We equip steel service centres and want to add a self-propelled floor cart that moves steel coils between halls.
Today the coils wait for a crane or a heavy truck, and customers will not have rails laid.

1. Payload: 30 t, as two coils of 15 t, each 1.0 to 1.5 m in diameter, with their axes across the cart. An overhead crane loads them. The coils must not be marked.
2. The coil support must lift off and leave a flat top of at least 3.5 x 1.8 m for other goods on bearers.
3. Plain concrete floor. No rails, trailing cable or exhaust.
4. No more than 4.6 m long and 2.3 m wide. Loaded, it must pass a door 3.0 m high.
5. Empty mass up to 8 t. Our slings have shackle pins of 38 mm. They must lift the cart, and also the coil support alone.
6. At least 15 m/min on the level with full load. It must climb, and park on, a 3% ramp.
7. At least 3 km loaded, on the level, between overnight charges or refills.
8. Fully loaded, it must turn within an outer radius of 4.5 m.
9. Floors dip by up to 20 mm under one wheel. Scrap up to 30 mm high must pass underneath.
10. One operator walks beside it with a hand control. People cross its path. At either end it must detect a person across its full width and stop within 0.2 m of travel from full speed. At a crawl it must also stop on touch without crushing. An emergency stop on the cart must cut its power.
11. Indoors, 0 to 40 °C. Coils arrive at up to 60 °C.
12. If it carries a battery that gives off gas, ventilate it to EN 62485-3.
13. Volume: 40 carts a year. Price aim: 60,000 euros each.

# The design

**What 30 t does to the wheels**

I allow 7 t for the cart, so 37 t, or 363 kN, stands on the floor. With the axles 3,260 mm apart and the coils where the saddle puts them, the front axle carries about 195 kN and the rear one 168 kN.

Four single wheels would each see up to 97 kN. That needs large wheels, which lift the deck. I use eight press-on polyurethane tyres of 400 x 150, rated at 55 kN, in pairs. With centred coils they carry about 49 kN in front and 42 kN behind. The deck top then lies at 740 mm.

**Holding two coils without marking them**

Chocks on a flat deck depend on the operator. Two fixed V troughs do not. Their centres are 2,080 apart, so two 1.5 m coils leave 580 between them. The faces slope at 26 degrees: a coil would climb out at 0.49 g. The hardest stop comes with one coil aboard: the brakes give 2 x 50 x 95 / 0.2 = 47,500 N on 22 t, or 0.22 g, and with friction still less than 0.3 g. Each face takes 15,000 x 9.81 / 2 / cos 26° = 82 kN.

The faces are 12 mm plate on five rows of ribs, lined with 20 mm HDPE. Screw heads lie 6.5 below the surface. A liner warmed by 40 K grows about 7 between its screws, so they stand in slots that allow 8.

The saddle has four eyes. Four pins enter the deck, and two M16 bolts hold it. On the left, a round hole and a slot locate it. The right-hand holes are 14 oversize to absorb welding error.

**A frame that fits between the wheels**

Two box girders, 150 x 250 x 12 in S355, run under the deck, joined by cross plates and edged with channels. The largest moment from the coils is 134 kN x 0.735 m = 99 kN m. Over two girders that is about 90 MPa, or 110 MPa with the cart's own weight. I choose closed boxes over open beams because this frame stands on three points and must resist twist.

**Keeping the front tyres on a dipping floor**

A rigid frame would lift a wheel over a 20 mm dip. Sprung wheels would raise the load and let it lean. So both front twins hang on one welded rocker, on an 80 mm pin of 42CrMo4 in bronze bushes.

- The rocker's worst section sees about 100 MPa and the pin about 140 MPa.
- The bushes see 187 kN / (2 x 78 x 80) = 15 MPa.
- A polyurethane buffer over each twin has 13 of free gap at 550 from the pin. That is 1.35 degrees, or 26 mm between the twins. The buffer's outer edge, 625 from the pin, touches a little earlier, at 1.2 degrees or 23 mm. Welds that stray by 3 could cut that to about 18 on one side, so each buffer stands on a shim of 0 to 6, picked after welding to bring its gap to 13.

The price is stability. A lone coil in the front trough must lie within about 250 of the centre line, or the frame leans onto a buffer.

**Turning under full load**

Free castors are cheaper, but the drives would have to drag them round under load. I estimate that this needs more than twice the drives' peak. Instead, each twin turns under its own enclosed worm slewing gearbox, 78:1, with a 1 kW servo gearmotor. Twisting a standing twin takes an estimated 3.0 kN m. The motor gives 110 x 78 x 0.4 = 3.4 kN m. The worm locks itself, so the angle holds without power.

Turning about one rear wheel, the far front corner sweeps a radius of 4.10 m.

**Driving and holding**

At 2% rolling resistance, the 3% ramp needs 7.3 + 10.9 = 18.2 kN, or 1.8 kN m at each rear wheel pair. A 5 kW, 48 V motor through a 95:1 hollow-shaft gearbox gives 2.8 kN m rated and 4.2 kN m peak. At 1,500 rpm the cart runs at 19.8 m/min.

Each rear pair sits between two spherical roller bearings on a 110 mm shaft, which sees about 45 MPa in bending at its keyseats. The gearbox hangs on the shaft, and a torque arm with a rubber bush holds it.

Parking on the ramp takes 11.5 N m at each motor. The spring-applied brakes give 50 N m. I go no higher, because every hard stop passes through the gearbox. Even so, a stop can load it with 50 x 95 = 4.75 kN m against its rated 4.3: its maker must confirm that peak, or weaker brakes be chosen.

**Stopping for people**

Relay and brakes need 0.07 s. In the worst loading, one front coil on the level, the cart slows at about 0.95 m/s². From full speed that is 23 + 58 = 81 mm. A rubber safety edge gives only 34 mm, so an edge alone is not enough.

Two wide-field sensors at each end therefore stop the cart from full speed, and the edge covers a crawl of 4 m/min. Their fans meet 1.44 m ahead. After power-up, or once a fan is crossed, the cart may only crawl until it has covered 1.5 m with both fans clear.

The edge is 2,180 long, so that it also runs ahead of the lifting lugs and eyes, which stand about 100 outside the covers. Its own ends stand out as far. Nothing senses a person close beside the cart, whom all three can strike. This hazard stays open: sensing along both sides must be added before release.

**Energy, gas and cables**

Lithium would be lighter, but the mass limit does not require it and the price aim argues against it. I take 24 gel lead-acid cells of 2 V and 350 Ah, 576 kg in all, in a tray between the girders.

Charging gas leaves forward through 189 cm² in each plate and rises through 211 cm² of deck slots under the front trough. EN 62485-3 asks for 130 cm². Sealing grommets keep the gas from the contactor behind the rear bay wall.

The supply cables to the motor controllers pass below a girder through grommeted guides, and the motor cables run rearward from there. Each steering motor has one hybrid cable, whose free end follows the rocker. The emergency stop switch breaks the battery's positive lead directly.

**Making 40 a year to a price**

The price and volume rule out costly tooling. The frame, saddle, rocker and forks are sawn sections and cut plate, welded. Skirts and boxes are laser-cut sheet, folded where needed. Shafts and pins are turned.

Only the wheel cores are sand-cast. There are eight per cart, 320 a year, and drive and front wheels share one casting. Gearboxes, motors and bearings are bought.

Welding moves things by millimetres, so the faces that need it are machined afterwards: bearing jaws, slewing-ring seats and the rocker's bush seats. Holes for panels, hatches and battery tray are spotted through the parts themselves.

**Assembly and service**

1. The frame is welded, drilled and painted, and takes the motor controllers, battery plug and main fuse.
2. Each rear wheelset is built on the bench, set in its open-bottomed hangers, and raised with its gearbox and motor.
3. The height of the pin's bore is measured to the stops on the frame and to the buffers' seats on the rocker, and the buffers are shimmed to suit. The rocker then goes up complete, and its pin enters from the rear.
4. The control box follows, then the battery from above, the hatches, skirts and covers, and last the saddle.

The main fuse and battery plug sit behind the left front cover. A socket wrench on the front end of each worm steers a dead cart.

**Check against the brief**

1. Payload: not yet shown. The front tyres carry 49 of 55 kN for centred coils. A hard stop down the ramp raises that to about 54, which leaves little in hand. The rocker takes no tilt, so two coils 115 off centre bring a rear pair to its limit too: the new wheels under 9 must be rated for such an offset, and the saddle needs marks that limit it. Whether the liners leave coils unmarked, and how far they creep under 82 kN at 60 °C, is to be tested. The saddle's middle runner bridges the hatches, so its sag is to be measured. The front trough takes coils up to 1,750; a larger one would stand out ahead of the sensors.
2. Flat top: met, 4.0 x 2.0 m. Goods need bearers to keep the gas slots open.
3. No rails, trailing cable or exhaust: met.
4. Size: met, 4.13 x 2.18 m. A 1.5 m coil tops out at 2.40 m.
5. Mass: estimated at 7.0 t, to be weighed. Lifting holes are 45, so the pins fit. On the frame's lugs and the saddle's eyes they stand 45 outside the deck's edge and 51 outside the liners; farther in, shackles and slings would lean on both. A shackle about 35 thick clears the deck by about 27. The lugs sit in line with the front bulkhead and the rearmost cross plate, at least 260 from the eyes lengthwise, so no eye blocks a shackle. If two lugs carry the whole cart, each takes 34 kN at 122 from its root, or about 37 MPa. The slings need a spreader about 2.1 m wide, as sloping ones would still lean on the edges: to be tested.
6. Speed and ramp: met by calculation.
7. Range: at 65 A and 70% discharge, 3.8 h or about 4.5 km with a new, warm battery. The 3 km take two thirds of that: to be tested with an aged one at 0 °C.
8. Turning: the radius is met at 4.10 m. Turning about one wheel needs an estimated 22 of the 28 kN m available, and only at peak torque. To be tested.
9. Dips: where a whole pair of tyres dips, 23 mm of free movement covers the 20, as the shims bring both buffers' gaps to 13 after welding. Missed where one tyre of a pair dips alone: the pair cannot tilt, so its neighbour takes up to 195 x 550 / (550 + 470) = 105 kN against a rating of 55, as an inner tyre stands only 470 from the pin. Four single wheels must replace the pairs after all, each rated above the 97 x 54 / 49 = 107 kN of a hard stop; they are larger, so deck height, axles, steering, gearing and stopping must be worked out anew. Clearance: met, 55 under the gearboxes and about 47 under the front edge's lead.
10. Stopping: 81 mm on the level and about 106 down the ramp, before the sensors' own response, for which the 0.2 m leaves 0.28 s; at a crawl about 16 of the rubber's 34. To be tested. Between the fans, nearer than 1.44 m, a wedge is unseen; from farther out it can be entered only through a fan. Missed at the outer corners: nearer than about 0.45 m, someone who steps in from the side is outside the fans, and at full speed the edge alone is not enough. Safety laser scanners must replace the sensors at both ends, set behind the rubber edge's tip, with fields over the full width and out past the corners; how far out has to be worked out with their response time and a walker's pace, and they cost more. The emergency stop is met. The hand control is the transmitter sold with the cart's radio receiver, with hold-to-run travel, steering and a stop button; a pendant socket stands by for a wired one.
11. Temperature: met for the liners' growth; the ranges of battery and electronics are to be checked with their suppliers.
12. Ventilation: met by area.
13. Price: not costed. Welded plate, one shared casting, lead-acid cells and bought gearboxes serve it, but the sum against 60,000 euros has still to be worked out, new wheels, scanners and side sensing included.

Two trade-offs remain. The battery comes out only with the saddle off, and changing a rear tyre means lowering the whole drive unit.

**Wheels and sensing still to be put right**

The model below still has the paired wheels and the old sensors, and no sensing along its sides. It cannot be released before all three are put right.

design.py (build123d, millimetres) builds the pieces and their assembly, and ends with product, the parts list, where each made piece names the folder of its shop programs. Its other words: bodies: what moves as one, the first standing still; joins: how the copies of a body hold; joints: a tree, each at 0 in the pose drawn; stops: copies that meet at the end of a range; couples: gears, screws, belts and cables; rolls: how it runs on the floor; cables: drawn only; order: each copy with the way it comes from, and how far; show: about six seconds of the product at work; along: threaded on before the wire is fixed; bends: pressed aside as the other moves; carries: the load of its use; yearly: how many are made in a year; spec: the ratings, loads, sizes and flows of such a product; drives: what moves each axis; tools: tool points with their payload. Part 1 of 4:

FILE: design.py
"""30 t trackless coil transfer cart: x to its left, y to its rear, z up."""
from math import acos, atan2, cos, degrees, hypot, radians, sin, tan

from build123d import *


# ---- Deck and edge beams
DECK_L, DECK_W, DECK_TOP, DECK_T, DECK_R = 4000, 2000, 740, 10, 12
DECK_SEAM = 520  # three plates, to suit the laser's table
UNDER = DECK_TOP - DECK_T
BREAK, THIN_BREAK = 0.5, 0.2  # chamfer on the cut edges that a hand meets; the second on sheet under 3
CHANNEL_H, CHANNEL_B, CHANNEL_T, OVERHANG = 200, 75, 8, 10
SIDE_X, END_Y = DECK_W / 2 - OVERHANG - CHANNEL_B, DECK_L / 2 - OVERHANG - CHANNEL_B
LEDGE = UNDER - CHANNEL_H
LUG_OUT, LUG_R, LUG_ROOT, LUG_T, LIFT_HOLE = 122, 42, 150, 30, 45  # the holes of lugs and eyes stand 45 outside the deck, so shackles hang clear
HATCH_W, HATCH_L, HATCH_GAP, HATCH_R, HATCH_SCREW_Y = 1070, 860, 2, 15, 330  # the girders' threads are spotted through the hatches after welding
HATCH_Y = (0, 1050)  # over the battery and over the motors

# ---- Skirts and what carries them
SKIRT_T, SKIRT_X, SKIRT_Y, SKIRT_BOTTOM, SKIRT_RETURN = 3, 987, 1987, 75, 140
COVER_BOTTOM, COVER_GAP, RECESS = 70, 4, 305
SKIRT_PLAY, SHIM_W = 3, 40  # each return clears the welded frame by this much, and a shim of 0 to 6 fills what is left
PANEL_GAP, PANEL_HOLE = 3, 10  # gap under the channels; the rivet nuts' holes are spotted through the panels after welding
PANEL_TOP = LEDGE - PANEL_GAP
COVER_END = SKIRT_Y - SKIRT_RETURN - COVER_GAP
SCREW_Z = (140, 430)
POST_Y, MIDDLE_POST_Y, END_POST_X = (335, 1060, 1810, 1948), 45, 140
RIGHT_POST_Y = (MIDDLE_POST_Y, *POST_Y[1:])
POST_W, TUBE_D, TUBE_T, TUBE_R, CAP_GAP = 60, 40, 4, 6, 0.2
RAIL_H, RAIL_TOP, SILL_H, SILL_T = 120, 240, 110, 6
RAIL_Z, RAIL_X, RAIL_Y = RAIL_TOP - RAIL_H / 2, SKIRT_X - SKIRT_T - TUBE_D / 2, SKIRT_Y - SKIRT_T - TUBE_D / 2
SIDE_RAIL_L, END_RAIL_L = 2 * POST_Y[-1] + POST_W, 2 * RAIL_X - TUBE_D
LEFT_RAIL_L = SIDE_RAIL_L / 2 - RECESS
SLOT_W, SLOT_DEPTH = 110, 180
LABEL_Y, LABEL_Z, LABEL_W, LABEL_H, LABEL_T = 1360, 441, 150, 114, 1
LABEL_HOLES = [(i * (LABEL_W / 2 - 8), j * (LABEL_H / 2 - 8)) for i in (1, -1) for j in (1, -1)]
BRACKET_X, BRACKET_Z, BRACKET_H, BRACKET_FOOT, BRACKET_LEG = 847, 413, 110, 36, 62
BRACKET_HOLES = [(22, 34), (22, -34)]
SENSOR_W, SENSOR_D, SENSOR_H, SENSOR_OUT, SENSOR_HOLE, SENSOR_STEP = 36, 62, 104, 32, (17.5, 40), (6, 30)
LEAD_X, LEAD_Z, LEAD_HOLE = 903, 342, 14
EDGE_L, EDGE_Z, EDGE_H, EDGE_D, EDGE_SCREW_X = 2180, 103, 36, 80, (-840, -420, 0, 420, 840)  # the edge stands 17 ahead of the sensors
EDGE_SLOT = 6  # the middle screw places the edge; the others have this much travel, behind the carrier
BEACON_Y, BEACON_D, BEACON_BASE, BEACON_LENS, BEACON_EAR, BEACON_PLATE_T = 1936, 88, 72, 107, 58, 6
JUNCTION_EAR, JUNCTION_PITCH, JUNCTION_D, JUNCTION_H = 85, 28, 30, 60

# ---- Cradle
CRADLE_T, CRADLE_X, CRADLE_Y = 12, 980, 1915
ANGLE, CHEEK_X = 80, 912
BASE_TOP, WALL_Y = DECK_TOP + ANGLE, CRADLE_Y - CRADLE_T
TROUGH_Y, RIDGE, RIDGE_Z, SLOPE, SLOPE_L = (-1175, 905), 754, 1146, 26, 710
TOE, TOE_Z = RIDGE - SLOPE_L * cos(radians(SLOPE)), RIDGE_Z - SLOPE_L * sin(radians(SLOPE))
KNEE, CAP_LIP = WALL_Y + TROUGH_Y[0], 13
CAP_UNDER = RIDGE_Z - (RIDGE - KNEE) * tan(radians(SLOPE))
LINER_W, LINER_T, LINER_X, LINER_HOLE_X, LINER_ROWS, LINER_SINK = 992, 20, 498, 442, (80, 440), 14  # the screws' heads lie 6.5 under the face
COIL_KG, COIL_D, LIMITER_D, LIMITER_FLANGE = 15000, 1850, 13, (22, 2)
COIL_Z = RIDGE_Z - RIDGE * tan(radians(SLOPE)) + (CRADLE_T + LINER_T + COIL_D / 2) / cos(radians(SLOPE))
EYE_Y, EYE_OUT, EYE_UP, EYE_R, EYE_ROOT = 1540, 133, 58, 45, 128
CRADLE_BOLT_X = 950
LOCATOR_D, LOCATOR_Y, LOCATOR_IN, LOCATOR_UP = 40, 1700, 35, 70
LOCATOR_HOLE, LOCATOR_ROOM = 42, 54  # on the left a hole and a slot locate the cradle; the right holes leave 7 each way for the welds
LOCATOR_X = CHEEK_X - CRADLE_T - LOCATOR_D / 2

# ---- Frame under the deck
GIRDER_X, GIRDER_W, GIRDER_H, GIRDER_T, GIRDER_R = 505, 150, 250, 12, 24
BAY_X, GIRDER_Z = GIRDER_X - GIRDER_W / 2, UNDER - GIRDER_H
RIB_X = (CHEEK_X - CRADLE_T / 2, GIRDER_X, 0, -GIRDER_X, CRADLE_T / 2 - CHEEK_X)
WEB_T, CROSS_Y = 20, (-780, 1480, 1800)
BAY_Y, BAY_T, BAY_BOTTOM = 426, 12, 70
OUTRIGGER_Y, OUTRIGGER_W = sorted((*CROSS_Y, -BAY_Y, BAY_Y, 950)), SIDE_X - BAY_X - GIRDER_W
WAY_X, WAY_Z, WAY_D, WAY_BORE = 850, 650, 50, 36  # cable way
GUIDE_X, GUIDE_Y, GUIDE_W, GUIDE_H, POWER_WAY, SIGNAL_WAY = 655, 660, 150, 200, (-35, -155), (35, -60)  # cable guides
BAY_WAY_X, CROSS_WAY_X, HYBRID_D = 390, 255, 12  # way of the steering cables
# Charging gas leaves the battery bay right under the deck, forward, and rises through the open floor of the front trough; air comes in under the girders.
VENT_X, VENT_W, VENT_H = 130, 160, 60  # 189 cm2 in each plate, where EN 62485-3 asks 130
DECK_VENT, DECK_VENT_X = (180, 20), (100, 150, 200)  # 211 cm2
RIVET_D, RIVET_L, DOOR_RIVET_D, DOOR_RIVET_L = 11, 13.5, 6, 8.5  # blind rivet nuts M8 and M4, as set

# ---- Wheels: press-on tyres 400 x 150 on a seat of 305
WHEEL_R, WHEEL_W, CORE_D, BAND_T, BAND_TIGHT = 200, 150, 305, 8, 0.09
CORE_HUB, CORE_RIM, CORE_POCKET, CORE_DRAFT, CORE_RELIEF = 90, 130, 60, 4, 125
TRACK, DRIVE_Y, CASTOR_X, CASTOR_Y = 1340, 1640, 550, -1620  # the front twins stand under their swivels and are steered

# ---- Drive unit; lengths along the axle count from the middle of the wheel
SEAT_D, JOURNAL_D, COLLAR_D, TIGHT, SEAT_TIGHT, BUSH_TIGHT = 110, 100, 125, 0.02, 0.02, 0.08  # fits m5, k6 and s6
ROLLER_D, ROLLER_W, ROLLER_AT = 180, 46, 176  # bearing 22220
ROLLER_END = ROLLER_AT + ROLLER_W
LOCKNUT_W, SHAFT_END, RELIEF_W, RELIEF_D = 18, 242, 5, 97  # locknut KM20, M100 x 2
WHEEL_KEY, WHEEL_KEY_AT, WHEEL_KEY_DEPTH = (28, 16, 90), 77, 10  # DIN 6885
STUB_KEY, STUB_KEY_DEPTH, KEY_TOP, SOCKET_KEYS = (20, 12, 90), 7.5, 0.4, 2  # DIN 6885
STUB_D, STUB_COLLAR, STUB_IN, STUB_STEP, SOCKET_L, CHIP_ROOM = 70, 90, 98, 54, 112, (82, 12)  # the lathe takes 500, so the shaft is in two lengths
STUB_BORE, TIE_BOLT, TIE_THREAD = 24, (20, 500), 30  # one bolt draws gearbox, stub and wheel shaft together
HANGER_AT, HANGER_T, HANGER_W, HANGER_BORE, HANGER_SEAT = 193, 40, (310, 282), 215, (300, 2)  # the seat is faced after welding
HANGER_LEG, HANGER_FLARE = 45, 6  # the bore is open below: the wheelset goes in and comes out with both housings shut
HOUSING_AT, HOUSING_D, HOUSING_FLANGE, HOUSING_PCD, HOUSING_BOLTS, CAP_BOLTS = 157, 280, 15, 248, 4, 3  # a tyre is pressed off over the shut housing
HOUSING_END = HANGER_AT + HANGER_T / 2 + HOUSING_FLANGE
CAP_FLANGE, CAP_H, CAP_DOME, CAP_ROOM, SEAL_W, SEAL_TIGHT = 12, 31, 190, 160, 12, 0.3
FLOAT, END_PLAY = 0.5, 0.1  # the outer bearing floats each way, the inner one locates
WHEEL_SEAL, STUB_SEAL, SEAL_LIP, STUB_SEAL_AT = 150, 110, 6, 17  # DIN 3760 seats
BOGIE_W, BOGIE_L, BOGIE_T, BOGIE_CORNER, BOGIE_BOLT_Y, PAD_L = 470, 460, 30, 20, 190, 540
SHEAR, SHEAR_PLAY, SHEAR_LEAD = (200, 24, 20), 0.5, 5  # milled faces; each block is welded at its back and ends only, with the bogie plate and a feeler as gauge
PAD_Z = GIRDER_Z - BOGIE_T
BOGIE_Z, PAD_X = PAD_Z - BOGIE_T, (BAY_X + SIDE_X) / 2
BOGIE_HOLES = [(i * HANGER_AT, j * BOGIE_BOLT_Y) for i in (1, -1) for j in (1, -1)]
RATIO, REDUCER_W, SLEEVE_L, SLEEVE_D, REDUCER_PCD = 95, 270, 300, 100, 200
REDUCER_X = TRACK / 2 - SHAFT_END - STUB_STEP - SLEEVE_L / 2
STUB_L, STUB_KEY_AT = STUB_STEP + SLEEVE_L - 3, (-STUB_IN / 2, 130, 280)
MOTOR_AT, MOTOR_UP, MOTOR_L, MOTOR_D = 420, 30, 330, 220
MOTOR_FLANGE, MOTOR_FLANGE_T, MOTOR_PCD, MOTOR_PILOT, MOTOR_SHAFT = 300, 16, 265, 230, (38, 80)  # IEC 132 B5
PHASE_PITCH, PHASE_UP, PHASE_AT, BRAKE_PCD, BRAKE_L, BRAKE_FLANGE, BRAKE_LEVER = 40, 145, 220, 190, 80, 10, 250
ARM_T, ARM_L, ARM_BUSH_D, ARM_BUSH_L, ARM_BUSH_TIGHT, ARM_PIN, WASHER_T, WASHER_PILOT = 12, 370, 65, 60, 0.08, 20, 10, 2
ANCHOR_T, ARM_SLEEVE_D, ARM_SLEEVE_L = 25, 30, 16  # the sleeve slides in its lug, so the bolt clamps whatever the welds leave
ARM_X = REDUCER_X + REDUCER_W / 2 + ARM_T / 2  # on the gearbox's wheel side, 63 from the splice

# ---- Rocker and steered castors
PIVOT_Z, PIN_D, PIN_PLAY, ROCK = 635, 80, 0.1, 2
JIG_BORE = PIN_D + 0.2  # pivot bosses and fork legs are bored loose, and welded in pairs on a mandrel
BULKHEAD_AT, BULKHEAD_T, BULKHEAD_H, BELLY, NOTCH = 215, 30, 240, (150, 260, 50), (110, 70)
SOCKET_WAY = 72  # with the front skirt off, a socket on its extension reaches each worm at any tilt of the rocker
BOSS_D, BOSS_AT, BOSS_END, BOSS_THREAD = 150, 166, 235, 24
HUB_D, HUB_L, HUB_BORE, BUSH_D, BUSH_L, BUSH_FLANGE = 120, 320, 90, 95, 75, (115, 5)
BUSH_BORE, GREASE_WAY = PIN_D + 0.1, 40  # pressing closes the bore by 0.06
FORK_UNDER, FORK_PLATE_T, FORK_T, FORK_IN, FORK_L, LEG_R = 418, 30, 25, 165, 330, 80
FORK_LIP, TIE_Y, TIE_H = 15, 140, 60
RING_OD, RING_ID, RING_RACE, RING_H, RING_STEP, RING_PCD, RING_BOLTS = 372, 200, 280, 95, 10, (336, 232), 8
RING_SEAT, RING_PLAY = 3, 0.2  # both seats are sunk after welding, and their rims centre the rings
WORM_RATIO, WORM_AT, WORM_Z, WORM_D, WORM_L, WORM_FLANGE = 78, 181, 47, 50, 300, (128, 76, 15)
STEER_D, STEER_L, STEER_FLANGE_T, STEER_PILOT, STEER_SHAFT, STEER_BOLT = 80, 305, 12, 60, (20, 40), (52, 24)
RING_Z, STEER_X = FORK_UNDER + FORK_PLATE_T - RING_SEAT, CASTOR_X - WORM_AT
ROCKER_BASE_T, ROCKER_T, ROCKER_W, ROCKER_END_R, ROCKER_TOP_L = 30, 12, 300, 195, 660
ROCKER_L, ROCKER_WEB_T, ROCKER_WEB_Y, ROCKER_END_H, ROCKER_TAPER = 1340, 15, 122.5, 100, 90
ROCKER_SEAM, SEAM_V, SEAM_ROOT = 300, 60, 2  # the flange has two double-V butt seams, welded through and ground flush before the webs go on
ROCKER_Z = RING_Z + RING_H - RING_SEAT
ROCKER_FLOOR = ROCKER_Z + ROCKER_BASE_T
ROCKER_WEB_H = 2 * (PIVOT_Z - ROCKER_FLOOR)
STOP_W, STOP_T = 220, 40
SPRING_D, SPRING_H, SPRING_STUD, SPRING_SHIM = 160, 107, (20, 25), 3  # buffers, shimmed after welding to stand 13 clear of the stops: the rocker swings free over 23 of floor twist, and they cushion the rest
BALL_D, BALL_W, BALL_AT, TWIN_GAP, CLIP = 140, 26, 26, 5, (143, 2.5, 5.3)  # bearing 6216, ring SB 140
BALL_SEAT, CLIP_PLAY = BALL_D - 0.05, 0.2  # P7, as the outer ring turns
SPACER_L = 2 * (TWIN_GAP + BALL_AT)
CLIP_AT = BALL_AT + 2 * BALL_W + SPACER_L
KEEPER, KEEPER_AT, KEEPER_HOLES, PIN_TAIL = (116, 36, 10), 30, [(40, 48), (-40, 48)], 25  # after DIN 15058

# ---- Battery and electrics
CELL_W, CELL_L, CELL_H, CELL_GAP, POLE_AT, POLE_D, POLE_UP, COLUMNS, ROWS = 101, 198, 402, 1, 55, 24, 12, 6, 4  # 5 PzV
BEARER_X, BEARER_W, BEARER_T = 330, 80, 25  # their threads are spotted through the tray after welding
TRAY_L, TRAY_W, TRAY_H, TRAY_T, TRAY_END_X, TRAY_END_T, TRAY_BOLT = 730, 816, 390, 5, 309.5, 5, (345, 300)
TRAY_Z = BAY_BOTTOM + BEARER_T
POLE_Z, POLE_X = TRAY_Z + TRAY_T + CELL_H + POLE_UP, (COLUMNS - 1) / 2 * (CELL_W + CELL_GAP)
SINK_W, SINK_H, SINK_T, SINK_Z, SINK_BOLT = 760, 390, 12, 275, (360, 175)
CONTROLLER_X, CONTROLLER_Y, CONTROLLER_H, CONTROLLER_EAR, FOOT_T, STUD_H = 252, 15, 60, (77, 95), 9, 16
CONTACTOR_Y, STEER_FUSE_Y, DRIVER_Y, SWITCHGEAR_EAR, CONTACTOR_H, FUSE_H, DRIVER_H = -60, 55, 140, 75, 80, 40, 45
SERVICE_X, SERVICE_TOP, SERVICE_H, SERVICE_T = 800, 600, 350, 8  # plug and fuses lie just behind the front cover
SERVICE_W, SERVICE_Y = -CROSS_Y[0] - BAY_Y - WEB_T, (CROSS_Y[0] - BAY_Y) / 2
PLUG_Y, FUSE_Y, CHARGE_FUSE_Y, PLUG_L = -160, -240, -305, 110
BOX_W, BOX_H, BOX_T, BOX_FACE, BOX_Z = 496, 276, 2, 950, 385
BOX_D, GASKET_T, FOAM_T, DOOR_D, DOOR_PLAY = 174.5, 3.5, 5, 24, 1
BOX_BACK = BOX_FACE - BOX_T - GASKET_T - BOX_D
DOOR_SCREW, DOOR_HOLE = (100, 165), 7  # the gasket presses the door's holes against the screws' shoulders
SHOULDER_D, SHOULDER_L, SHOULDER_HEAD, DOOR_THREAD = 6, 3.5, (10, 3), 8
STRAP_Y, STRAP_W, STRAP_T, STRAP_BOLT = 222, 40, 12, 95  # their holes are spotted through the box after welding
STOP_AT, GAUGE_AT, GAUGE_CUT = (160, 70), (150, -65), 38
ANTENNA_AT, ANTENNA_D, ANTENNA_DROP, ANTENNA_L = (205, 134), 24, 16, 52  # under the box; its stub looks out between door and sill
PENDANT_AT, SOCKET_EAR = (-215, -90), 14  # flush in the door's front end, facing the operator
CHARGE_AT, CHARGE_EAR, CHARGE_SPACER = 130, 14.3, (55, 40, 10)
SWITCH_UP, SHELF_T, SHELF_FROM = 150, 5, (118, 38)  # the stop switch stays in the box when the door comes off
DIN_AT, DIN_L, DIN_SCREW, DIN_H = (-45, 30), 320, 150, 7.5  # TH35 rail; the converter has 43 free above it
RAIL_DEVICES = CONVERTER, PLC, RELAY, RECEIVER, CONTROL_FUSE = (68, 40, 125, 113), (-130, 110, 90, 75), (-50, 45, 100, 112), (-2, 45, 90, 65), (32, 17.5, 81, 68)  # place, width, height, depth
GLAND_AT = [(35 * i, y) for y in (-50, -82, -114) for i in range(4)][:-1]
POWER_PITCH, POWER_GLAND_Y = 40, -90
BOARD_AT, BOARD_L, BOARD_W, BOARD_T, BOARD_UP = (-110, -78), 160, 100, 1.6, 10
BOARD_POST = (16, 13)  # it takes the push on fuses and plugs
BOARD_HOLES = [*[(i * (BOARD_L / 2 - 5), j * (BOARD_W / 2 - 5)) for i in (1, -1) for j in (1, -1)], BOARD_POST]
HEADERS = {"supply": (-62, 38), "safety": (-22, 38), "plc": (43, 38), "left brake": (-62, -38), "right brake": (-42, -38), "contactor": (-22, -38), "front": (18, -38), "rear": (53, -38)}

# ---- Metric fasteners
PITCH = {3: 0.5, 4: 0.7, 5: 0.8, 6: 1, 8: 1.25, 10: 1.5, 12: 1.75, 16: 2, 20: 2.5, 24: 3}
CLEAR = {3: 3.4, 4: 4.5, 5: 5.5, 6: 6.6, 8: 9, 10: 11, 12: 13.5, 16: 17.5, 20: 22, 24: 26}
FLATS = {4: 7, 5: 8, 6: 10, 8: 13, 12: 18, 16: 24, 20: 30, 24: 36}
HEX_HEAD = {6: 4, 8: 5.3, 12: 7.5, 16: 10, 20: 12.5, 24: 15}
PAN_HEAD = {3: (5.6, 2.4), 4: (8, 3.1), 5: (9.5, 3.7), 6: (12, 4.6)}
CLINCH_HOLE, CLINCH_BODY = {4: 5.4, 6: 8.7}, {4: (7.9, 2), 6: (11, 4)}
SUNK_HEAD, STANDOFF_D = 22.4, 4.2

UP, DOWN = (Align.CENTER, Align.CENTER, Align.MIN), (Align.CENTER, Align.CENTER, Align.MAX)
HANGING, STANDING = (Align.CENTER, Align.MAX), (Align.CENTER, Align.MIN)
SIDES = (1, -1)


# ======== Sketches and features that several pieces share

def corners(x, y):
    return [(i * x, j * y) for i in SIDES for j in SIDES]


def circle_of(pcd, count, start=0):
    return [(pcd / 2 * cos(radians(start + 360 * k / count)), pcd / 2 * sin(radians(start + 360 * k / count))) for k in range(count)]


def tangent(point, centre, r, side):
    """Where a line from the point touches the circle."""
    dx, dy = point[0] - centre[0], point[1] - centre[1]
    angle = atan2(dy, dx) + side * acos(r / hypot(dx, dy))
    return centre[0] + r * cos(angle), centre[1] + r * sin(angle)


def ear(root, centre, r):
    """A root line, anticlockwise, drawn out to a round end."""
    with BuildSketch() as sketch:
        with BuildLine():
            first, last = tangent(root[0], centre, r, -1), tangent(root[-1], centre, r, 1)
            flank = Polyline(first, *root, last)
            TangentArc(last, first, tangent=flank % 1)
        make_face()
    return sketch.sketch


def half_section(*points):
    """Radius and height of each corner of a turned piece."""
    with BuildSketch(Plane.XZ) as sketch:
        with BuildLine():
            Polyline(*points, close=True)
        make_face()
    return sketch.sketch


def ring_section(bore, outside, length, edge=0.5, start=0):
    a, b, z0, z1 = bore / 2, outside / 2, start, start + length
    return half_section((a + edge, z0), (b - edge, z0), (b, z0 + edge), (b, z1 - edge), (b - edge, z1), (a + edge, z1), (a, z1 - edge), (a, z0 + edge))


def tube_section(w, h, wall, r, plane):
    with BuildSketch(plane) as sketch:
        RectangleRounded(w, h, r)
        RectangleRounded(w - 2 * wall, h - 2 * wall, r - wall, mode=Mode.SUBTRACT)
    return sketch.sketch


def channel_section():
    with BuildSketch(Plane.XZ) as sketch:
        Rectangle(CHANNEL_B, CHANNEL_H, align=(Align.MIN, Align.CENTER))
        with Locations((CHANNEL_T, 0)):
            Rectangle(CHANNEL_B, CHANNEL_H - 2 * CHANNEL_T, align=(Align.MIN, Align.CENTER), mode=Mode.SUBTRACT)
    return sketch.sketch


def folded_section(width, leg, t, plane):
    """A sheet folded to a U, with an inside radius of one thickness."""
    with BuildSketch(plane) as sketch:
        with Locations((0, leg)):
            RectangleRounded(width, 2 * leg, 2 * t)
            RectangleRounded(width - 2 * t, 2 * leg - 2 * t, t, mode=Mode.SUBTRACT)
            Rectangle(width, 2 * leg, align=STANDING, mode=Mode.SUBTRACT)
    return sketch.sketch


def key_outline(key, plane):
    with BuildSketch(plane) as sketch:
        SlotOverall(key[2], key[0], rotation=90)
    return sketch.sketch


def holes(spots, d, plane=Plane.XY, depth=None):
    with Locations(plane), Locations(*spots):
        Hole(d / 2, depth)


def outline_edges(plate, seam=None):
    """The outline of both faces of a flat piece, but for a seam that runs across at this y."""
    return ShapeList(edge for face in plate.faces().filter_by(Plane.XY) for edge in face.outer_wire().edges() if round(edge.center().Y, 3) != seam)


def blind_threads(spots, d, length, plane):
    holes(spots, d, plane, length)
    holes(spots, d - PITCH[d], plane, length + 3 * PITCH[d])


def keyseats(key, shaft_d, depth, places, side=1):
    floor = side * (shaft_d / 2 - depth)
    for z in places:
        extrude(key_outline(key, Plane.YZ.offset(floor).shift_origin((floor, 0, z))), amount=side * key[1], mode=Mode.SUBTRACT)


def keyway(key, shaft_d, depth, start, length, count=1):
    with Locations((0, 0, start)), PolarLocations(0, count):
        Box(keyway_top(key, shaft_d, depth), key[0], length, align=(Align.MIN, Align.CENTER, Align.MIN), mode=Mode.SUBTRACT)


def keyway_top(key, shaft_d, depth):
    return shaft_d / 2 - depth + key[1] + KEY_TOP


# ======== Frame

GIRDER_FRONT = CASTOR_Y + BULKHEAD_AT + BULKHEAD_T / 2
GIRDER_L = END_Y - GIRDER_FRONT
GIRDER_HOLES = [y + j * HATCH_SCREW_Y - GIRDER_FRONT for y in HATCH_Y for j in SIDES]
LEFT_RAIL_HOLES, SIDE_RAIL_HOLES = ([j * y for j in SIDES for y in posts] for posts in (POST_Y, RIGHT_POST_Y))
SINK_BOLTS = [(x, y + SINK_Z - UNDER) for x, y in corners(*SINK_BOLT)]


def make_girder():
    with BuildPart() as girder:
        extrude(tube_section(GIRDER_W, GIRDER_H, GIRDER_T, GIRDER_R, Plane.XZ), amount=GIRDER_L, dir=(0, 1, 0))
        holes([(0, y) for y in GIRDER_HOLES], 10, Plane.XY.offset(GIRDER_H / 2), 2 * GIRDER_T)
    return girder.part


def make_side_channel():
    with BuildPart() as channel:
        extrude(channel_section(), amount=END_Y, both=True)
        holes([(CRADLE_BOLT_X - SIDE_X, 0)], CLEAR[16], Plane.XY.offset(CHANNEL_H / 2), 2 * CHANNEL_T)
    return channel.part


def make_end_channel():
    with BuildPart() as channel:
        extrude(channel_section(), amount=SIDE_X + CHANNEL_B, both=True)
        chamfer(channel.faces().filter_by(Plane.XZ).edges(), BREAK)
    return channel.part


def bulkhead_plate():
    flat, foot, drop = BELLY
    with BuildSketch() as sketch:
        Rectangle(2 * SIDE_X, BULKHEAD_H, align=HANGING)
        Polygon((-foot, -BULKHEAD_H), (-flat, -BULKHEAD_H - drop), (flat, -BULKHEAD_H - drop), (foot, -BULKHEAD_H), align=None)
    extrude(sketch.sketch, amount=BULKHEAD_T / 2, both=True)
    holes([(0, PIVOT_Z - UNDER)], BOSS_D + 0.4)
    holes([(WAY_X, WAY_Z - UNDER)], WAY_D)


def make_bulkhead():
    with BuildPart() as bulkhead:
        bulkhead_plate()
        with BuildSketch():
            with Locations(*[(s * STEER_X, -BULKHEAD_H) for s in SIDES]):
                RectangleRounded(NOTCH[0], 2 * NOTCH[1], 30)  # over the steering motors
        extrude(amount=BULKHEAD_T, both=True, mode=Mode.SUBTRACT)
    return bulkhead.part


def make_front_bulkhead():
    with BuildPart() as bulkhead:
        bulkhead_plate()
        holes([(s * STEER_X, -BULKHEAD_H) for s in SIDES], SOCKET_WAY)
    return bulkhead.part


def make_pivot_boss():
    with BuildPart() as boss:
        revolve(ring_section(JIG_BORE, BOSS_D, BOSS_END - BOSS_AT, 1))
        blind_threads(KEEPER_HOLES, 12, BOSS_THREAD, Plane.XY.offset(BOSS_END - BOSS_AT))
    return boss.part


def between_girders(height, thickness, way_x, vented=False):
    with BuildSketch() as sketch:
        Rectangle(2 * BAY_X, height, align=HANGING)
        if vented:
            with Locations((VENT_X, 0), (-VENT_X, 0)):
                RectangleRounded(VENT_W, 2 * VENT_H, 20, mode=Mode.SUBTRACT)
    extrude(sketch.sketch, amount=thickness / 2, both=True)
    holes([(s * way_x, WAY_Z - UNDER) for s in SIDES], WAY_D)


def make_cross_plate():
    with BuildPart() as plate:
        between_girders(GIRDER_H, WEB_T, CROSS_WAY_X)
    return plate.part


def make_front_cross_plate():
    with BuildPart() as plate:
        between_girders(GIRDER_H, WEB_T, CROSS_WAY_X, vented=True)
    return plate.part


def make_bay_wall():
    with BuildPart() as wall:
        between_girders(UNDER - BAY_BOTTOM, BAY_T, BAY_WAY_X)
        holes(SINK_BOLTS, 8)
    return wall.part


def make_front_bay_wall():
    with BuildPart() as wall:
        between_girders(UNDER - BAY_BOTTOM, BAY_T, BAY_WAY_X, vented=True)
    return wall.part


def make_outrigger():
    with BuildPart() as plate:
        with BuildSketch():
            Rectangle(OUTRIGGER_W, GIRDER_H, align=(Align.MAX, Align.MAX))
        extrude(amount=WEB_T / 2, both=True)
        holes([(WAY_X - SIDE_X, WAY_Z - UNDER)], WAY_D)
    return plate.part


PAD_HOLES = [(x + TRACK / 2 - PAD_X, y) for x, y in BOGIE_HOLES]


def make_wheel_pad():
    with BuildPart() as pad:
        Box(SIDE_X - BAY_X, PAD_L, BOGIE_T, align=UP)
        holes(PAD_HOLES, 24)
    return pad.part


def make_shear_block():
    with BuildPart() as block:
        Box(*SHEAR, align=(Align.CENTER, Align.MIN, Align.MAX))
        chamfer(block.edges().filter_by(Axis.X).group_by(Axis.Y)[0].sort_by(Axis.Z)[0], SHEAR_LEAD)
    return block.part


ARM_LUG, LUG_HOLE = (CROSS_Y[2] - CROSS_Y[1] - WEB_T, UNDER - WHEEL_R - ARM_L + 50), [(0, WHEEL_R + ARM_L - UNDER)]


def make_torque_lug():
    with BuildPart() as lug:
        Box(*ARM_LUG, ARM_T, align=(Align.CENTER, Align.MAX, Align.CENTER))
        holes(LUG_HOLE, ARM_SLEEVE_D + 1)
    return lug.part


def make_anchor_lug():
    with BuildPart() as lug:
        Box(*ARM_LUG, ANCHOR_T, align=(Align.CENTER, Align.MAX, Align.CENTER))
        holes(LUG_HOLE, ARM_PIN)
    return lug.part


def make_cable_guide():
    with BuildPart() as guide:
        with BuildSketch() as outline:
            Rectangle(GUIDE_W, GUIDE_H, align=HANGING)
            fillet(outline.vertices().group_by(Axis.Y)[0], 30)
        extrude(amount=BAY_T / 2, both=True)
        holes([POWER_WAY, SIGNAL_WAY], WAY_D)
    return guide.part


def make_rocker_stop():
    with BuildPart() as stop:
        Box(STOP_W, 2 * BULKHEAD_AT - BULKHEAD_T, STOP_T, align=DOWN)
    return stop.part


def make_lifting_lug():
    with BuildPart() as lug:
        with BuildSketch():
            with BuildLine():
                nose = tangent((0, -LUG_ROOT), (LUG_OUT, -LUG_R), LUG_R, 1)
                flank = Polyline((LUG_OUT, 0), (0, 0), (0, -LUG_ROOT), nose)
                TangentArc(nose, (LUG_OUT, 0), tangent=flank % 1)
            make_face()
        extrude(amount=LUG_T / 2, both=True)
        holes([(LUG_OUT, -LUG_R)], LIFT_HOLE)
    return lug.part


def make_post():
    with BuildPart() as post:
        extrude(tube_section(TUBE_D, POST_W, TUBE_T, TUBE_R, Plane.XY), amount=LEDGE - RAIL_TOP)
        holes([(0, SCREW_Z[1] - RAIL_TOP)], RIVET_D, Plane.YZ.offset(TUBE_D / 2), 2 * TUBE_T)
    return post.part


def make_side_rail():
    with BuildPart() as rail:
        extrude(tube_section(TUBE_D, RAIL_H, TUBE_T, TUBE_R, Plane.XZ), amount=SIDE_RAIL_L / 2, both=True)
        holes([(y, SCREW_Z[0] - RAIL_Z) for y in SIDE_RAIL_HOLES], RIVET_D, Plane.YZ.offset(TUBE_D / 2), 2 * TUBE_T)
    return rail.part


def left_rail(j):
    """From the recess to the front or to the rear."""
    extrude(tube_section(TUBE_D, RAIL_H, TUBE_T, TUBE_R, Plane.XZ), amount=LEFT_RAIL_L, dir=(0, j, 0))
    holes([(j * (y - RECESS), SCREW_Z[0] - RAIL_Z) for y in POST_Y], RIVET_D, Plane.YZ.offset(TUBE_D / 2), 2 * TUBE_T)


def make_front_rail():
    with BuildPart() as rail:
        left_rail(-1)
    return rail.part


def make_rear_rail():
    with BuildPart() as rail:
        left_rail(1)
    return rail.part


def make_rail_cap():
    with BuildPart() as cap:
        with BuildSketch():
            RectangleRounded(TUBE_D - 2 * TUBE_T - CAP_GAP, RAIL_H - 2 * TUBE_T - CAP_GAP, TUBE_R - TUBE_T)
        extrude(amount=TUBE_T)
    return cap.part


def make_sill():
    with BuildPart() as sill:
        Box(2 * RECESS, SILL_H, SILL_T, align=(Align.CENTER, Align.MIN, Align.MAX))
        chamfer(outline_edges(sill), BREAK)
    return sill.part


SERVICE_HOLES = [(s * SWITCHGEAR_EAR, y) for y in (PLUG_Y, FUSE_Y, CHARGE_FUSE_Y) for s in SIDES]


def make_service_plate():
    with BuildPart() as plate:
        Box(SERVICE_W, SERVICE_H, SERVICE_T, align=(Align.CENTER, Align.MAX, Align.MAX))
        chamfer(outline_edges(plate), BREAK)
        holes(SERVICE_HOLES, 6)
    return plate.part


def make_end_rail():
    with BuildPart() as rail:
        extrude(tube_section(TUBE_D, RAIL_H, TUBE_T, TUBE_R, Plane.XZ), amount=END_RAIL_L / 2, both=True)
        holes([(-END_POST_X, SCREW_Z[0] - RAIL_Z)], RIVET_D, Plane.YZ.offset(TUBE_D / 2), 2 * TUBE_T)
        holes([(s * JUNCTION_EAR, 0) for s in SIDES], 4, Plane.YZ.offset(-TUBE_D / 2), 2 * TUBE_T)
    return rail.part


BEARER_L, BEARER_HOLES = 2 * BAY_Y - BAY_T, [(TRAY_BOLT[0] - BEARER_X, j * TRAY_BOLT[1]) for j in SIDES]


def make_battery_bearer():
    with BuildPart() as bearer:
        Box(BEARER_W, BEARER_L, BEARER_T)
        holes(BEARER_HOLES, 12)
    return bearer.part


STRAP_L, STRAP_HOLES = UNDER - BOX_Z + STRAP_BOLT + 20, [(0, BOX_Z + j * STRAP_BOLT - UNDER) for j in SIDES]


def make_box_strap():
    with BuildPart() as strap:
        with BuildSketch():
            Rectangle(STRAP_W, STRAP_L, align=HANGING)
        extrude(amount=STRAP_T / 2, both=True)
        holes(STRAP_HOLES, CLEAR[6])
    return strap.part


BEACON_HOLES = [(s * BEACON_EAR, 0) for s in SIDES]


def make_beacon_plate():
    with BuildPart() as plate:
        with BuildSketch():
            RectangleRounded(2 * BEACON_EAR + 40, BEACON_D, 6)
        extrude(amount=-BEACON_PLATE_T)
        holes(BEACON_HOLES, 5)
    return plate.part


END_DECK_L = DECK_L / 2 - DECK_SEAM
END_DECK_Y = DECK_SEAM + END_DECK_L / 2


def make_front_deck():
    with BuildPart() as deck:
        with BuildSketch() as outline:
            Rectangle(DECK_W, END_DECK_L)
            fillet(outline.vertices().group_by(Axis.Y)[0], DECK_R)
            with Locations(*[(s * x, END_DECK_Y + TROUGH_Y[0]) for s in SIDES for x in DECK_VENT_X]):
                SlotOverall(*DECK_VENT, rotation=90, mode=Mode.SUBTRACT)
        extrude(amount=DECK_T)
        chamfer(outline_edges(deck, seam=END_DECK_L / 2), BREAK)
        holes([(LOCATOR_X, END_DECK_Y - LOCATOR_Y)], LOCATOR_HOLE)
        holes([(-LOCATOR_X, END_DECK_Y - LOCATOR_Y)], LOCATOR_ROOM)
    return deck.part


def make_middle_deck():
    with BuildPart() as deck:
        with BuildSketch():
            Rectangle(DECK_W, 2 * DECK_SEAM)
            RectangleRounded(HATCH_W, HATCH_L, HATCH_R, mode=Mode.SUBTRACT)
        extrude(amount=DECK_T)
        chamfer(outline_edges(deck).filter_by(Axis.Y), BREAK)
        holes([(s * CRADLE_BOLT_X, 0) for s in SIDES], CLEAR[16])
    return deck.part


def make_rear_deck():
    with BuildPart() as deck:
        with BuildSketch() as outline:
            Rectangle(DECK_W, END_DECK_L)
            fillet(outline.vertices().group_by(Axis.Y)[-1], DECK_R)
            with Locations((0, HATCH_Y[1] - END_DECK_Y)):
                RectangleRounded(HATCH_W, HATCH_L, HATCH_R, mode=Mode.SUBTRACT)
            with Locations((LOCATOR_X, LOCATOR_Y - END_DECK_Y)):
                SlotOverall(LOCATOR_ROOM, LOCATOR_HOLE, rotation=90, mode=Mode.SUBTRACT)
        extrude(amount=DECK_T)
        chamfer(outline_edges(deck, seam=-END_DECK_L / 2), BREAK)
        holes([(-LOCATOR_X, LOCATOR_Y - END_DECK_Y)], LOCATOR_ROOM)
    return deck.part


HATCH_HOLES = corners(GIRDER_X, HATCH_SCREW_Y)
HATCH_EYES = [(0, j * HATCH_SCREW_Y) for j in SIDES]  # M10, for eye bolts; the middle runner covers them, so no gas gets under the cradle


def make_hatch():
    with BuildPart() as hatch:
        with BuildSketch():
            RectangleRounded(HATCH_W - 2 * HATCH_GAP, HATCH_L - 2 * HATCH_GAP, HATCH_R - HATCH_GAP)
        extrude(amount=DECK_T)
        holes(HATCH_EYES, 10)
        with Locations(Plane.XY.offset(DECK_T)), Locations(*HATCH_HOLES):
            CounterSinkHole(CLEAR[10] / 2, SUNK_HEAD / 2, counter_sink_angle=90)
    return hatch.part


# ======== Skirts

SKIRT_W, SKIRT_H, BEACON_SLOT = 2 * (SKIRT_X + SKIRT_PLAY), PANEL_TOP - SKIRT_BOTTOM, (2 * (SLOT_DEPTH - PANEL_GAP), SLOT_W)
SKIRT_NUTS = [(s * (BRACKET_X + x), BRACKET_Z + y - PANEL_TOP) for s in SIDES for x, y in BRACKET_HOLES]


def folded_skirt():
    """The end skirt before its edges are broken."""
    with BuildPart() as skirt:
        extrude(folded_section(SKIRT_W, SKIRT_RETURN, SKIRT_T, Plane.XZ), amount=SKIRT_H, dir=(0, -1, 0))
        with BuildSketch():
            SlotOverall(*BEACON_SLOT, rotation=90)
        extrude(amount=SKIRT_T, mode=Mode.SUBTRACT)
        holes([(END_POST_X, z - PANEL_TOP) for z in SCREW_Z], PANEL_HOLE)
        holes([(z - PANEL_TOP, SKIRT_Y - POST_Y[-1]) for z in SCREW_Z], PANEL_HOLE, Plane.YZ)
        holes([(s * LEAD_X, LEAD_Z - PANEL_TOP) for s in SIDES], LEAD_HOLE)
        holes([(0, EDGE_Z - PANEL_TOP)], CLEAR[6])
        with BuildSketch():
            with Locations(*[(x, EDGE_Z - PANEL_TOP) for x in EDGE_SCREW_X if x]):
                SlotCenterToCenter(EDGE_SLOT, CLEAR[6])
        extrude(amount=SKIRT_T, mode=Mode.SUBTRACT)
        holes(SKIRT_NUTS, CLINCH_HOLE[6])
    return skirt.part


def make_end_skirt():
    with BuildPart() as skirt:
        add(folded_skirt())
        edges = skirt.edges().filter_by(lambda edge: round(edge.length, 3) > SKIRT_T)
        bottom, *_, top = edges.group_by(Axis.Y)
        returns = edges.group_by(Axis.Z)[-1]
        slot = edges.filter_by_position(Axis.X, -SLOT_W, SLOT_W).filter_by_position(Axis.Y, -SLOT_DEPTH, 0)
        chamfer(bottom + top + returns + slot, BREAK)
    return skirt.part


def make_skirt_shim():
    """It is pushed up behind a return of the skirt, and hangs on both its screws."""
    pitch = SCREW_Z[1] - SCREW_Z[0]
    with BuildPart() as shim:
        with BuildSketch():
            SlotCenterToCenter(pitch, SHIM_W, rotation=90)
        extrude(amount=SKIRT_PLAY)
        holes([(0, j * pitch / 2) for j in SIDES], PANEL_HOLE)
    return shim.part


def cover_outline(start, posts=POST_Y):
    """A side cover from this far off the cart's middle to the end skirt."""
    with BuildSketch() as sketch:
        RectangleRounded(COVER_END - start, PANEL_TOP - COVER_BOTTOM, 2, align=(Align.MIN, Align.MAX))
        with Locations(*[(y - start, z - PANEL_TOP) for y in posts[:-1] for z in SCREW_Z]):
            Circle(PANEL_HOLE / 2, mode=Mode.SUBTRACT)
    return sketch.sketch


LABEL_TAPS = [(LABEL_Y - RECESS + x, LABEL_Z - PANEL_TOP + y) for x, y in LABEL_HOLES]


def make_front_cover():
    with BuildPart() as cover:
        extrude(cover_outline(RECESS), amount=SKIRT_T / 2, both=True)
        chamfer(outline_edges(cover), BREAK)
        holes(LABEL_TAPS, 3)
    return cover.part


def make_rear_cover():
    with BuildPart() as cover:
        extrude(cover_outline(RECESS), amount=SKIRT_T / 2, both=True)
        chamfer(outline_edges(cover), BREAK)
    return cover.part


def make_right_cover():
    with BuildPart() as cover:
        extrude(cover_outline(COVER_GAP / 2, RIGHT_POST_Y), amount=SKIRT_T / 2, both=True)
        chamfer(outline_edges(cover), BREAK)
    return cover.part


def make_rating_plate():
    with BuildPart() as plate:
        with BuildSketch():
            RectangleRounded(LABEL_W, LABEL_H, 2)
        extrude(amount=LABEL_T)
        chamfer(outline_edges(plate), THIN_BREAK)
        holes(LABEL_HOLES, CLEAR[3])
    return plate.part


SENSOR_SCREWS = [(j * SENSOR_HOLE[1], SENSOR_OUT + j * SENSOR_HOLE[0]) for j in SIDES]


def make_sensor_bracket():
    with BuildPart() as bracket:
        with BuildSketch(Plane.XZ) as angle:
            Rectangle(BRACKET_FOOT, SKIRT_T, align=Align.MIN)
            Rectangle(SKIRT_T, BRACKET_LEG, align=Align.MIN)
            fillet(angle.vertices().sort_by_distance((SKIRT_T, SKIRT_T, 0))[0], SKIRT_T)
            fillet(angle.vertices().sort_by_distance((0, 0, 0))[0], 2 * SKIRT_T)
        extrude(amount=BRACKET_H / 2, both=True)
        holes(BRACKET_HOLES, CLEAR[6])
        holes(SENSOR_SCREWS, CLEAR[5], Plane.YZ)
    return bracket.part


# ======== Cradle

def make_cradle_angle():
    with BuildPart() as angle:
        with BuildSketch(Plane.XZ):
            Rectangle(ANGLE, CRADLE_T, align=Align.MIN)
            Rectangle(CRADLE_T, ANGLE, align=Align.MIN)
        extrude(amount=WALL_Y, both=True)
        holes([(CRADLE_BOLT_X - CHEEK_X + CRADLE_T, 0)], CLEAR[16])
    return angle.part


RUNNER_T, RUNNER_R = 8, 12

def make_cradle_runner():
    with BuildPart() as runner:
        extrude(tube_section(ANGLE, ANGLE, RUNNER_T, RUNNER_R, Plane.XZ), amount=WALL_Y, both=True)
        holes([(0, 0)], 6, Plane.XY.offset(-ANGLE / 2), 2 * RUNNER_T)  # vent
    return runner.part


def make_cradle_wall():
    with BuildPart() as wall:
        with BuildSketch():
            Rectangle(2 * CRADLE_X, CAP_UNDER - DECK_TOP, align=STANDING)
        extrude(amount=CRADLE_T / 2, both=True)
        chamfer(wall.edges().filter_by(Axis.Y), BREAK)
    return wall.part


RIB_H, RIB_TOE = CAP_UNDER - BASE_TOP, TOE_Z - BASE_TOP
FRONT_RIB_L, MIDDLE_RIB_L, REAR_RIB_L = WALL_Y + TROUGH_Y[0] - TOE, TROUGH_Y[1] - TROUGH_Y[0] - 2 * TOE, WALL_Y - TROUGH_Y[1] - TOE


def make_front_rib():
    with BuildPart() as rib:
        with BuildSketch():
            Polygon((0, 0), (FRONT_RIB_L, 0), (FRONT_RIB_L, RIB_TOE), (0, RIB_TOE + FRONT_RIB_L * tan(radians(SLOPE))), align=None)
        extrude(amount=CRADLE_T / 2, both=True)
    return rib.part


def make_middle_rib():
    foot, top = MIDDLE_RIB_L / 2, MIDDLE_RIB_L / 2 + TOE - KNEE
    with BuildPart() as rib:
        with BuildSketch():
            Polygon((-foot, 0), (foot, 0), (foot, RIB_TOE), (top, RIB_H), (-top, RIB_H), (-foot, RIB_TOE), align=None)
        extrude(amount=CRADLE_T / 2, both=True)
    return rib.part


def make_rear_rib():
    with BuildPart() as rib:
        with BuildSketch():
            Polygon((0, 0), (0, RIB_H), (KNEE - TOE - REAR_RIB_L, RIB_H), (-REAR_RIB_L, RIB_TOE), (-REAR_RIB_L, 0), align=None)
        extrude(amount=CRADLE_T / 2, both=True)
    return rib.part


def make_middle_cap():
    with BuildPart() as cap:
        Box(2 * CRADLE_X, TROUGH_Y[1] - TROUGH_Y[0] - 2 * RIDGE, CRADLE_T, align=UP)
        chamfer(cap.edges().filter_by(Axis.Y), BREAK)
    return cap.part


def make_rear_cap():
    with BuildPart() as cap:
        Box(2 * CRADLE_X + CAP_LIP, CRADLE_Y + CAP_LIP - TROUGH_Y[1] - RIDGE, CRADLE_T, align=(Align.CENTER, Align.MIN, Align.MIN))
        chamfer(outline_edges(cap, seam=0), BREAK)
    return cap.part


LINER_HOLES = [(s * LINER_HOLE_X, y - SLOPE_L / 2) for s in SIDES for y in LINER_ROWS]
SLOPE_HOLES = [(s * LINER_X + x, y + SLOPE_L / 2) for s in SIDES for x, y in LINER_HOLES]
LINER_HOLE, LINER_BORE, LINER_SLOT = 16, 25, 5  # slots: the sheet may grow 8 between its screws and 3 between its rows, which is 50 K each way


def make_slope_plate():
    with BuildPart() as plate:
        Box(2 * CRADLE_X, SLOPE_L, CRADLE_T, align=(Align.CENTER, Align.MIN, Align.MIN))
        chamfer(plate.edges().group_by(Axis.Z)[0], BREAK)  # the liners cover the upper edges
        holes(SLOPE_HOLES, 10)
    return plate.part


def make_liner():
    with BuildPart() as liner:
        Box(LINER_W, SLOPE_L, LINER_T, align=DOWN)
        for width, depth in ((LINER_HOLE, LINER_T), (LINER_BORE, LINER_SINK)):
            with BuildSketch():
                with Locations(*LINER_HOLES):
                    SlotCenterToCenter(LINER_SLOT, width)
            extrude(amount=-depth, mode=Mode.SUBTRACT)
    return liner.part


def make_liner_sleeve():
    with BuildPart() as sleeve:
        Cylinder(LIMITER_FLANGE[0] / 2, LIMITER_FLANGE[1], align=UP)
        Cylinder(LIMITER_D / 2, LINER_T - LINER_SINK, align=DOWN)
        holes([(0, 0)], 10.5)
    return sleeve.part


def make_cradle_eye():
    with BuildPart() as eye:
        extrude(ear([(0, EYE_ROOT), (0, 0), (EYE_OUT - EYE_R / 2, 0)], (EYE_OUT, EYE_UP), EYE_R), amount=LUG_T / 2, both=True)
        holes([(EYE_OUT, EYE_UP)], LIFT_HOLE)
    return eye.part


def make_locating_pin():
    r = LOCATOR_D / 2
    with BuildPart() as pin:
        revolve(half_section((0, -LOCATOR_IN), (r - 7, -LOCATOR_IN), (r, 20 - LOCATOR_IN), (r, LOCATOR_UP - 1), (r - 1, LOCATOR_UP), (0, LOCATOR_UP)))
    return pin.part


# ======== Wheels

def core_section(bore):
    """The casting that drive and castor wheels share, turned outside, with the corners of its bore from the open side in."""
    r = (CORE_D + BAND_TIGHT) / 2
    with BuildSketch(Plane.XZ) as sketch:
        with BuildLine():
            Polyline((CORE_RELIEF / 2 + 1, 0), (r - 1, 0), (r, 3), (r, WHEEL_W - 3), (r - 1, WHEEL_W), *bore, (CORE_RELIEF / 2, 1), close=True)
        make_face()
        add(core_pocket(0), mode=Mode.SUBTRACT)
    return sketch.sketch


def core_pocket(stock):
    floor, lean, mouth = WHEEL_W - CORE_POCKET, tan(radians(CORE_DRAFT)), WHEEL_W + stock
    with BuildSketch() as pocket:
        Polygon((CORE_HUB + CORE_POCKET * lean, floor), (CORE_RIM - CORE_POCKET * lean, floor), (CORE_RIM + stock * lean, mouth), (CORE_HUB - stock * lean, mouth), align=None)
        fillet(pocket.vertices().group_by(Axis.Y)[0], 12)
    return pocket.sketch


def make_drive_core():
    r = SEAT_D / 2
    with BuildPart() as core:
        revolve(core_section([(r + 1, WHEEL_W), (r, WHEEL_W - 1), (r, BALL_AT + 1), (r + 1, BALL_AT), (CORE_RELIEF / 2, BALL_AT)]))
        keyway(WHEEL_KEY, SEAT_D, WHEEL_KEY_DEPTH, BALL_AT, WHEEL_W - BALL_AT)
    return core.part


CLIP_GROOVE = 2.65


def make_castor_core():
    r, groove, start = BALL_SEAT / 2, CLIP[0] / 2, CLIP_AT + CLIP_PLAY
    with BuildPart() as core:
        revolve(core_section([(r + 1, WHEEL_W), (r, WHEEL_W - 1), (r, start + CLIP_GROOVE), (groove, start + CLIP_GROOVE), (groove, start), (r, start), (r, BALL_AT), (CORE_RELIEF / 2, BALL_AT)]))
    return core.part


def make_tyre_band():  # sold with a bore of 304.8, so 0.3 tight, and drawn as stretched on its core
    with BuildPart() as band:
        revolve(half_section((CORE_D / 2, 0), (CORE_D / 2 + BAND_T, 0), (CORE_D / 2 + BAND_T, WHEEL_W), (CORE_D / 2, WHEEL_W)))
    return band.part


def make_tyre():
    band = CORE_D / 2 + BAND_T
    with BuildPart() as tyre:
        with BuildSketch(Plane.XZ) as section:
            Polygon((band, 0), (WHEEL_R, 5), (WHEEL_R, WHEEL_W - 5), (band, WHEEL_W), align=None)
            fillet(section.vertices().group_by(Axis.X)[-1], 6)
        revolve()
    return tyre.part


# ======== Drive unit

def make_wheel_shaft():
    seat, journal, collar, relief, socket = (SEAT_D + SEAT_TIGHT) / 2, (JOURNAL_D + TIGHT) / 2, COLLAR_D / 2, RELIEF_D / 2, STUB_D / 2
    thread, groove, floor = JOURNAL_D / 2, ROLLER_END - 3, SOCKET_L - SHAFT_END
    end = [(journal, groove), (relief, groove), (relief, groove + RELIEF_W), (thread, groove + RELIEF_W), (thread, SHAFT_END - 1.5), (thread - 1.5, SHAFT_END)]
    with BuildPart() as shaft:
        revolve(half_section(
            (0, floor), (CHIP_ROOM[0] / 2, floor), (CHIP_ROOM[0] / 2, floor - CHIP_ROOM[1]), (socket, floor - CHIP_ROOM[1]), (socket, 1 - SHAFT_END), (socket + 1, -SHAFT_END),
            *[(r, -z) for r, z in end[::-1]], (journal, -ROLLER_AT), (collar - 1, -ROLLER_AT), (collar, 2 - ROLLER_AT), (collar, -WHEEL_W), (seat, -WHEEL_W),
            (seat, WHEEL_W - 4), (seat - 1, WHEEL_W - 2), (journal, WHEEL_W - 2), *end, (0, SHAFT_END)))
        keyseats(WHEEL_KEY, SEAT_D, WHEEL_KEY_DEPTH, [s * WHEEL_KEY_AT for s in SIDES])
        keyway(STUB_KEY, STUB_D, STUB_KEY_DEPTH, -SHAFT_END, SOCKET_L - CHIP_ROOM[1], SOCKET_KEYS)
        blind_threads([(0, 0)], TIE_BOLT[0], TIE_THREAD, -Plane.XY.offset(floor))
    return shaft.part


def make_drive_stub():
    spigot, collar, seat = STUB_D / 2 + TIGHT, STUB_COLLAR / 2, (STUB_D - TIGHT) / 2
    with BuildPart() as stub:
        revolve(half_section((0, -STUB_IN), (spigot - 1, -STUB_IN), (spigot, 2 - STUB_IN), (spigot, 0), (collar, 0), (collar, STUB_STEP - 2), (collar - 1, STUB_STEP),
                             (seat, STUB_STEP), (seat, STUB_L - 1), (seat - 1, STUB_L), (0, STUB_L)))
        keyseats(STUB_KEY, STUB_D, STUB_KEY_DEPTH, STUB_KEY_AT)
        keyseats(STUB_KEY, STUB_D, STUB_KEY_DEPTH, STUB_KEY_AT[:1], -1)
        holes([(0, 0)], STUB_BORE)
    return stub.part


def make_key(key):
    with BuildPart() as bar:
        extrude(key_outline(key, Plane.YZ), amount=key[1])
    return bar.part


def make_seal_sleeve():
    with BuildPart() as sleeve:
        revolve(ring_section(JOURNAL_D + 0.1, COLLAR_D, ROLLER_AT - WHEEL_W, 1))
    return sleeve.part


def make_end_washer():
    hole, pilot, rim = CLEAR[TIE_BOLT[0]] / 2, STUB_D / 2 - 0.1, STUB_COLLAR / 2
    with BuildPart() as washer:
        revolve(half_section((hole, -WASHER_PILOT), (pilot - 0.5, -WASHER_PILOT), (pilot, 0.5 - WASHER_PILOT), (pilot, 0), (rim, 0), (rim, WASHER_T - 1), (rim - 1, WASHER_T), (hole, WASHER_T)))
    return washer.part


def bogie_outline(stock=0):
    """The ends, which meet the shear blocks, are milled."""
    with BuildSketch() as outline:
        Rectangle(BOGIE_W, BOGIE_L + 2 * stock)
        chamfer(outline.vertices(), BOGIE_CORNER + stock)
    return outline.sketch


def make_bogie_plate():
    with BuildPart() as plate:
        extrude(bogie_outline(), amount=BOGIE_T)
        holes(BOGIE_HOLES, CLEAR[24])
    return plate.part


NIPPLE_AT = [(68, 0)]
BLIND_SPIGOT, SEAL_SPIGOT = HOUSING_END - ROLLER_END - 2 * FLOAT, HOUSING_END - ROLLER_END - END_PLAY
HANGER_HOLES = circle_of(HOUSING_PCD, 2 * (HOUSING_BOLTS - 1))[:HOUSING_BOLTS]  # over the upper half
HOUSING_HOLES, CAP_HOLES = [(y, x) for x, y in HANGER_HOLES], circle_of(HOUSING_PCD, CAP_BOLTS, 60)  # on housings and caps x points up
HANGER_CLAMPS = [(x, 180) for x in (-120, -40, 40, 120)]  # these holes hold the bogie on the mill


def hanger_outline(stock=0):
    """The jaw, which takes the housing, is milled."""
    top, r, (root, tip) = BOGIE_Z - WHEEL_R, HANGER_BORE / 2 - stock, HANGER_W
    leg = [(r, 0), (r + HANGER_FLARE, -HANGER_LEG), (tip / 2, -HANGER_LEG), (root / 2, top)]
    with BuildSketch() as outline:
        with BuildLine():
            Polyline(*leg, *[(-x, y) for x, y in leg[::-1]])
            ThreePointArc((-r, 0), (0, r), (r, 0))
        make_face()
    return outline.sketch


def make_hanger():
    with BuildPart() as hanger:
        extrude(hanger_outline(), amount=HANGER_T / 2, both=True)
        with Locations((0, 0, HANGER_T / 2)):
            Cylinder(HANGER_SEAT[0] / 2, HANGER_SEAT[1], align=DOWN, mode=Mode.SUBTRACT)
        holes(HANGER_HOLES, 12)
        holes(HANGER_CLAMPS, CLEAR[6])
    return hanger.part


def make_bearing_housing():
    spigot, rim, seat, seal, lip = HANGER_BORE / 2 - 0.05, HOUSING_D / 2, ROLLER_D / 2, WHEEL_SEAL / 2, COLLAR_D / 2 + 2.5
    length, shoulder = HOUSING_END - HOUSING_AT, ROLLER_AT - HOUSING_AT
    with BuildPart() as housing:
        revolve(half_section((lip, 0), (spigot - 1, 0), (spigot, 1), (spigot, length - HOUSING_FLANGE), (rim - 1, length - HOUSING_FLANGE), (rim, length - HOUSING_FLANGE + 1), (rim, length),
                             (seat + 1, length), (seat, length - 1), (seat, shoulder), (seal + 0.5, shoulder), (seal, shoulder - 1), (seal, SEAL_LIP), (lip, SEAL_LIP)))
        holes(HOUSING_HOLES, CLEAR[12])
        holes(CAP_HOLES, 12)
    return housing.part


def cap_outside(spigot_l):
    spigot, rim, dome = ROLLER_D / 2 - 0.05, HOUSING_D / 2, CAP_DOME / 2
    return [(CAP_ROOM / 2, -spigot_l), (spigot - 1, -spigot_l), (spigot, 1 - spigot_l), (spigot, 0), (rim, 0), (rim, CAP_FLANGE - 1), (rim - 1, CAP_FLANGE), (dome, CAP_FLANGE), (dome, CAP_H - 3), (dome - 3, CAP_H)]


def make_blind_cap():
    with BuildPart() as cap:
        revolve(half_section(*cap_outside(BLIND_SPIGOT), (0, CAP_H), (0, STUB_SEAL_AT), (CAP_ROOM / 2, STUB_SEAL_AT)))
        holes(HOUSING_HOLES + CAP_HOLES, CLEAR[12])
        holes(NIPPLE_AT, 8)
    return cap.part


def make_seal_cap():
    seal, lip, back = STUB_SEAL / 2, STUB_COLLAR / 2 + 2.5, STUB_SEAL_AT + SEAL_W
    with BuildPart() as cap:
        revolve(half_section(*cap_outside(SEAL_SPIGOT), (lip, CAP_H), (lip, back), (seal, back), (seal, STUB_SEAL_AT + 1), (seal + 0.5, STUB_SEAL_AT), (CAP_ROOM / 2, STUB_SEAL_AT)))
        holes(HOUSING_HOLES + CAP_HOLES, CLEAR[12])
        holes(NIPPLE_AT, 8)
    return cap.part


def make_grease_nipple():
    with BuildPart() as nipple:
        Cylinder(4, 6, align=DOWN)
        Box(9, 9, 14, align=UP)
        with Locations((0, 0, 9)):
            Cylinder(2.5, 12, rotation=(90, 0, 0), align=UP)
            with Locations((0, -12)):
                Sphere(3.25)
    return nipple.part


ARM_HOLES = circle_of(REDUCER_PCD, 4, 45)
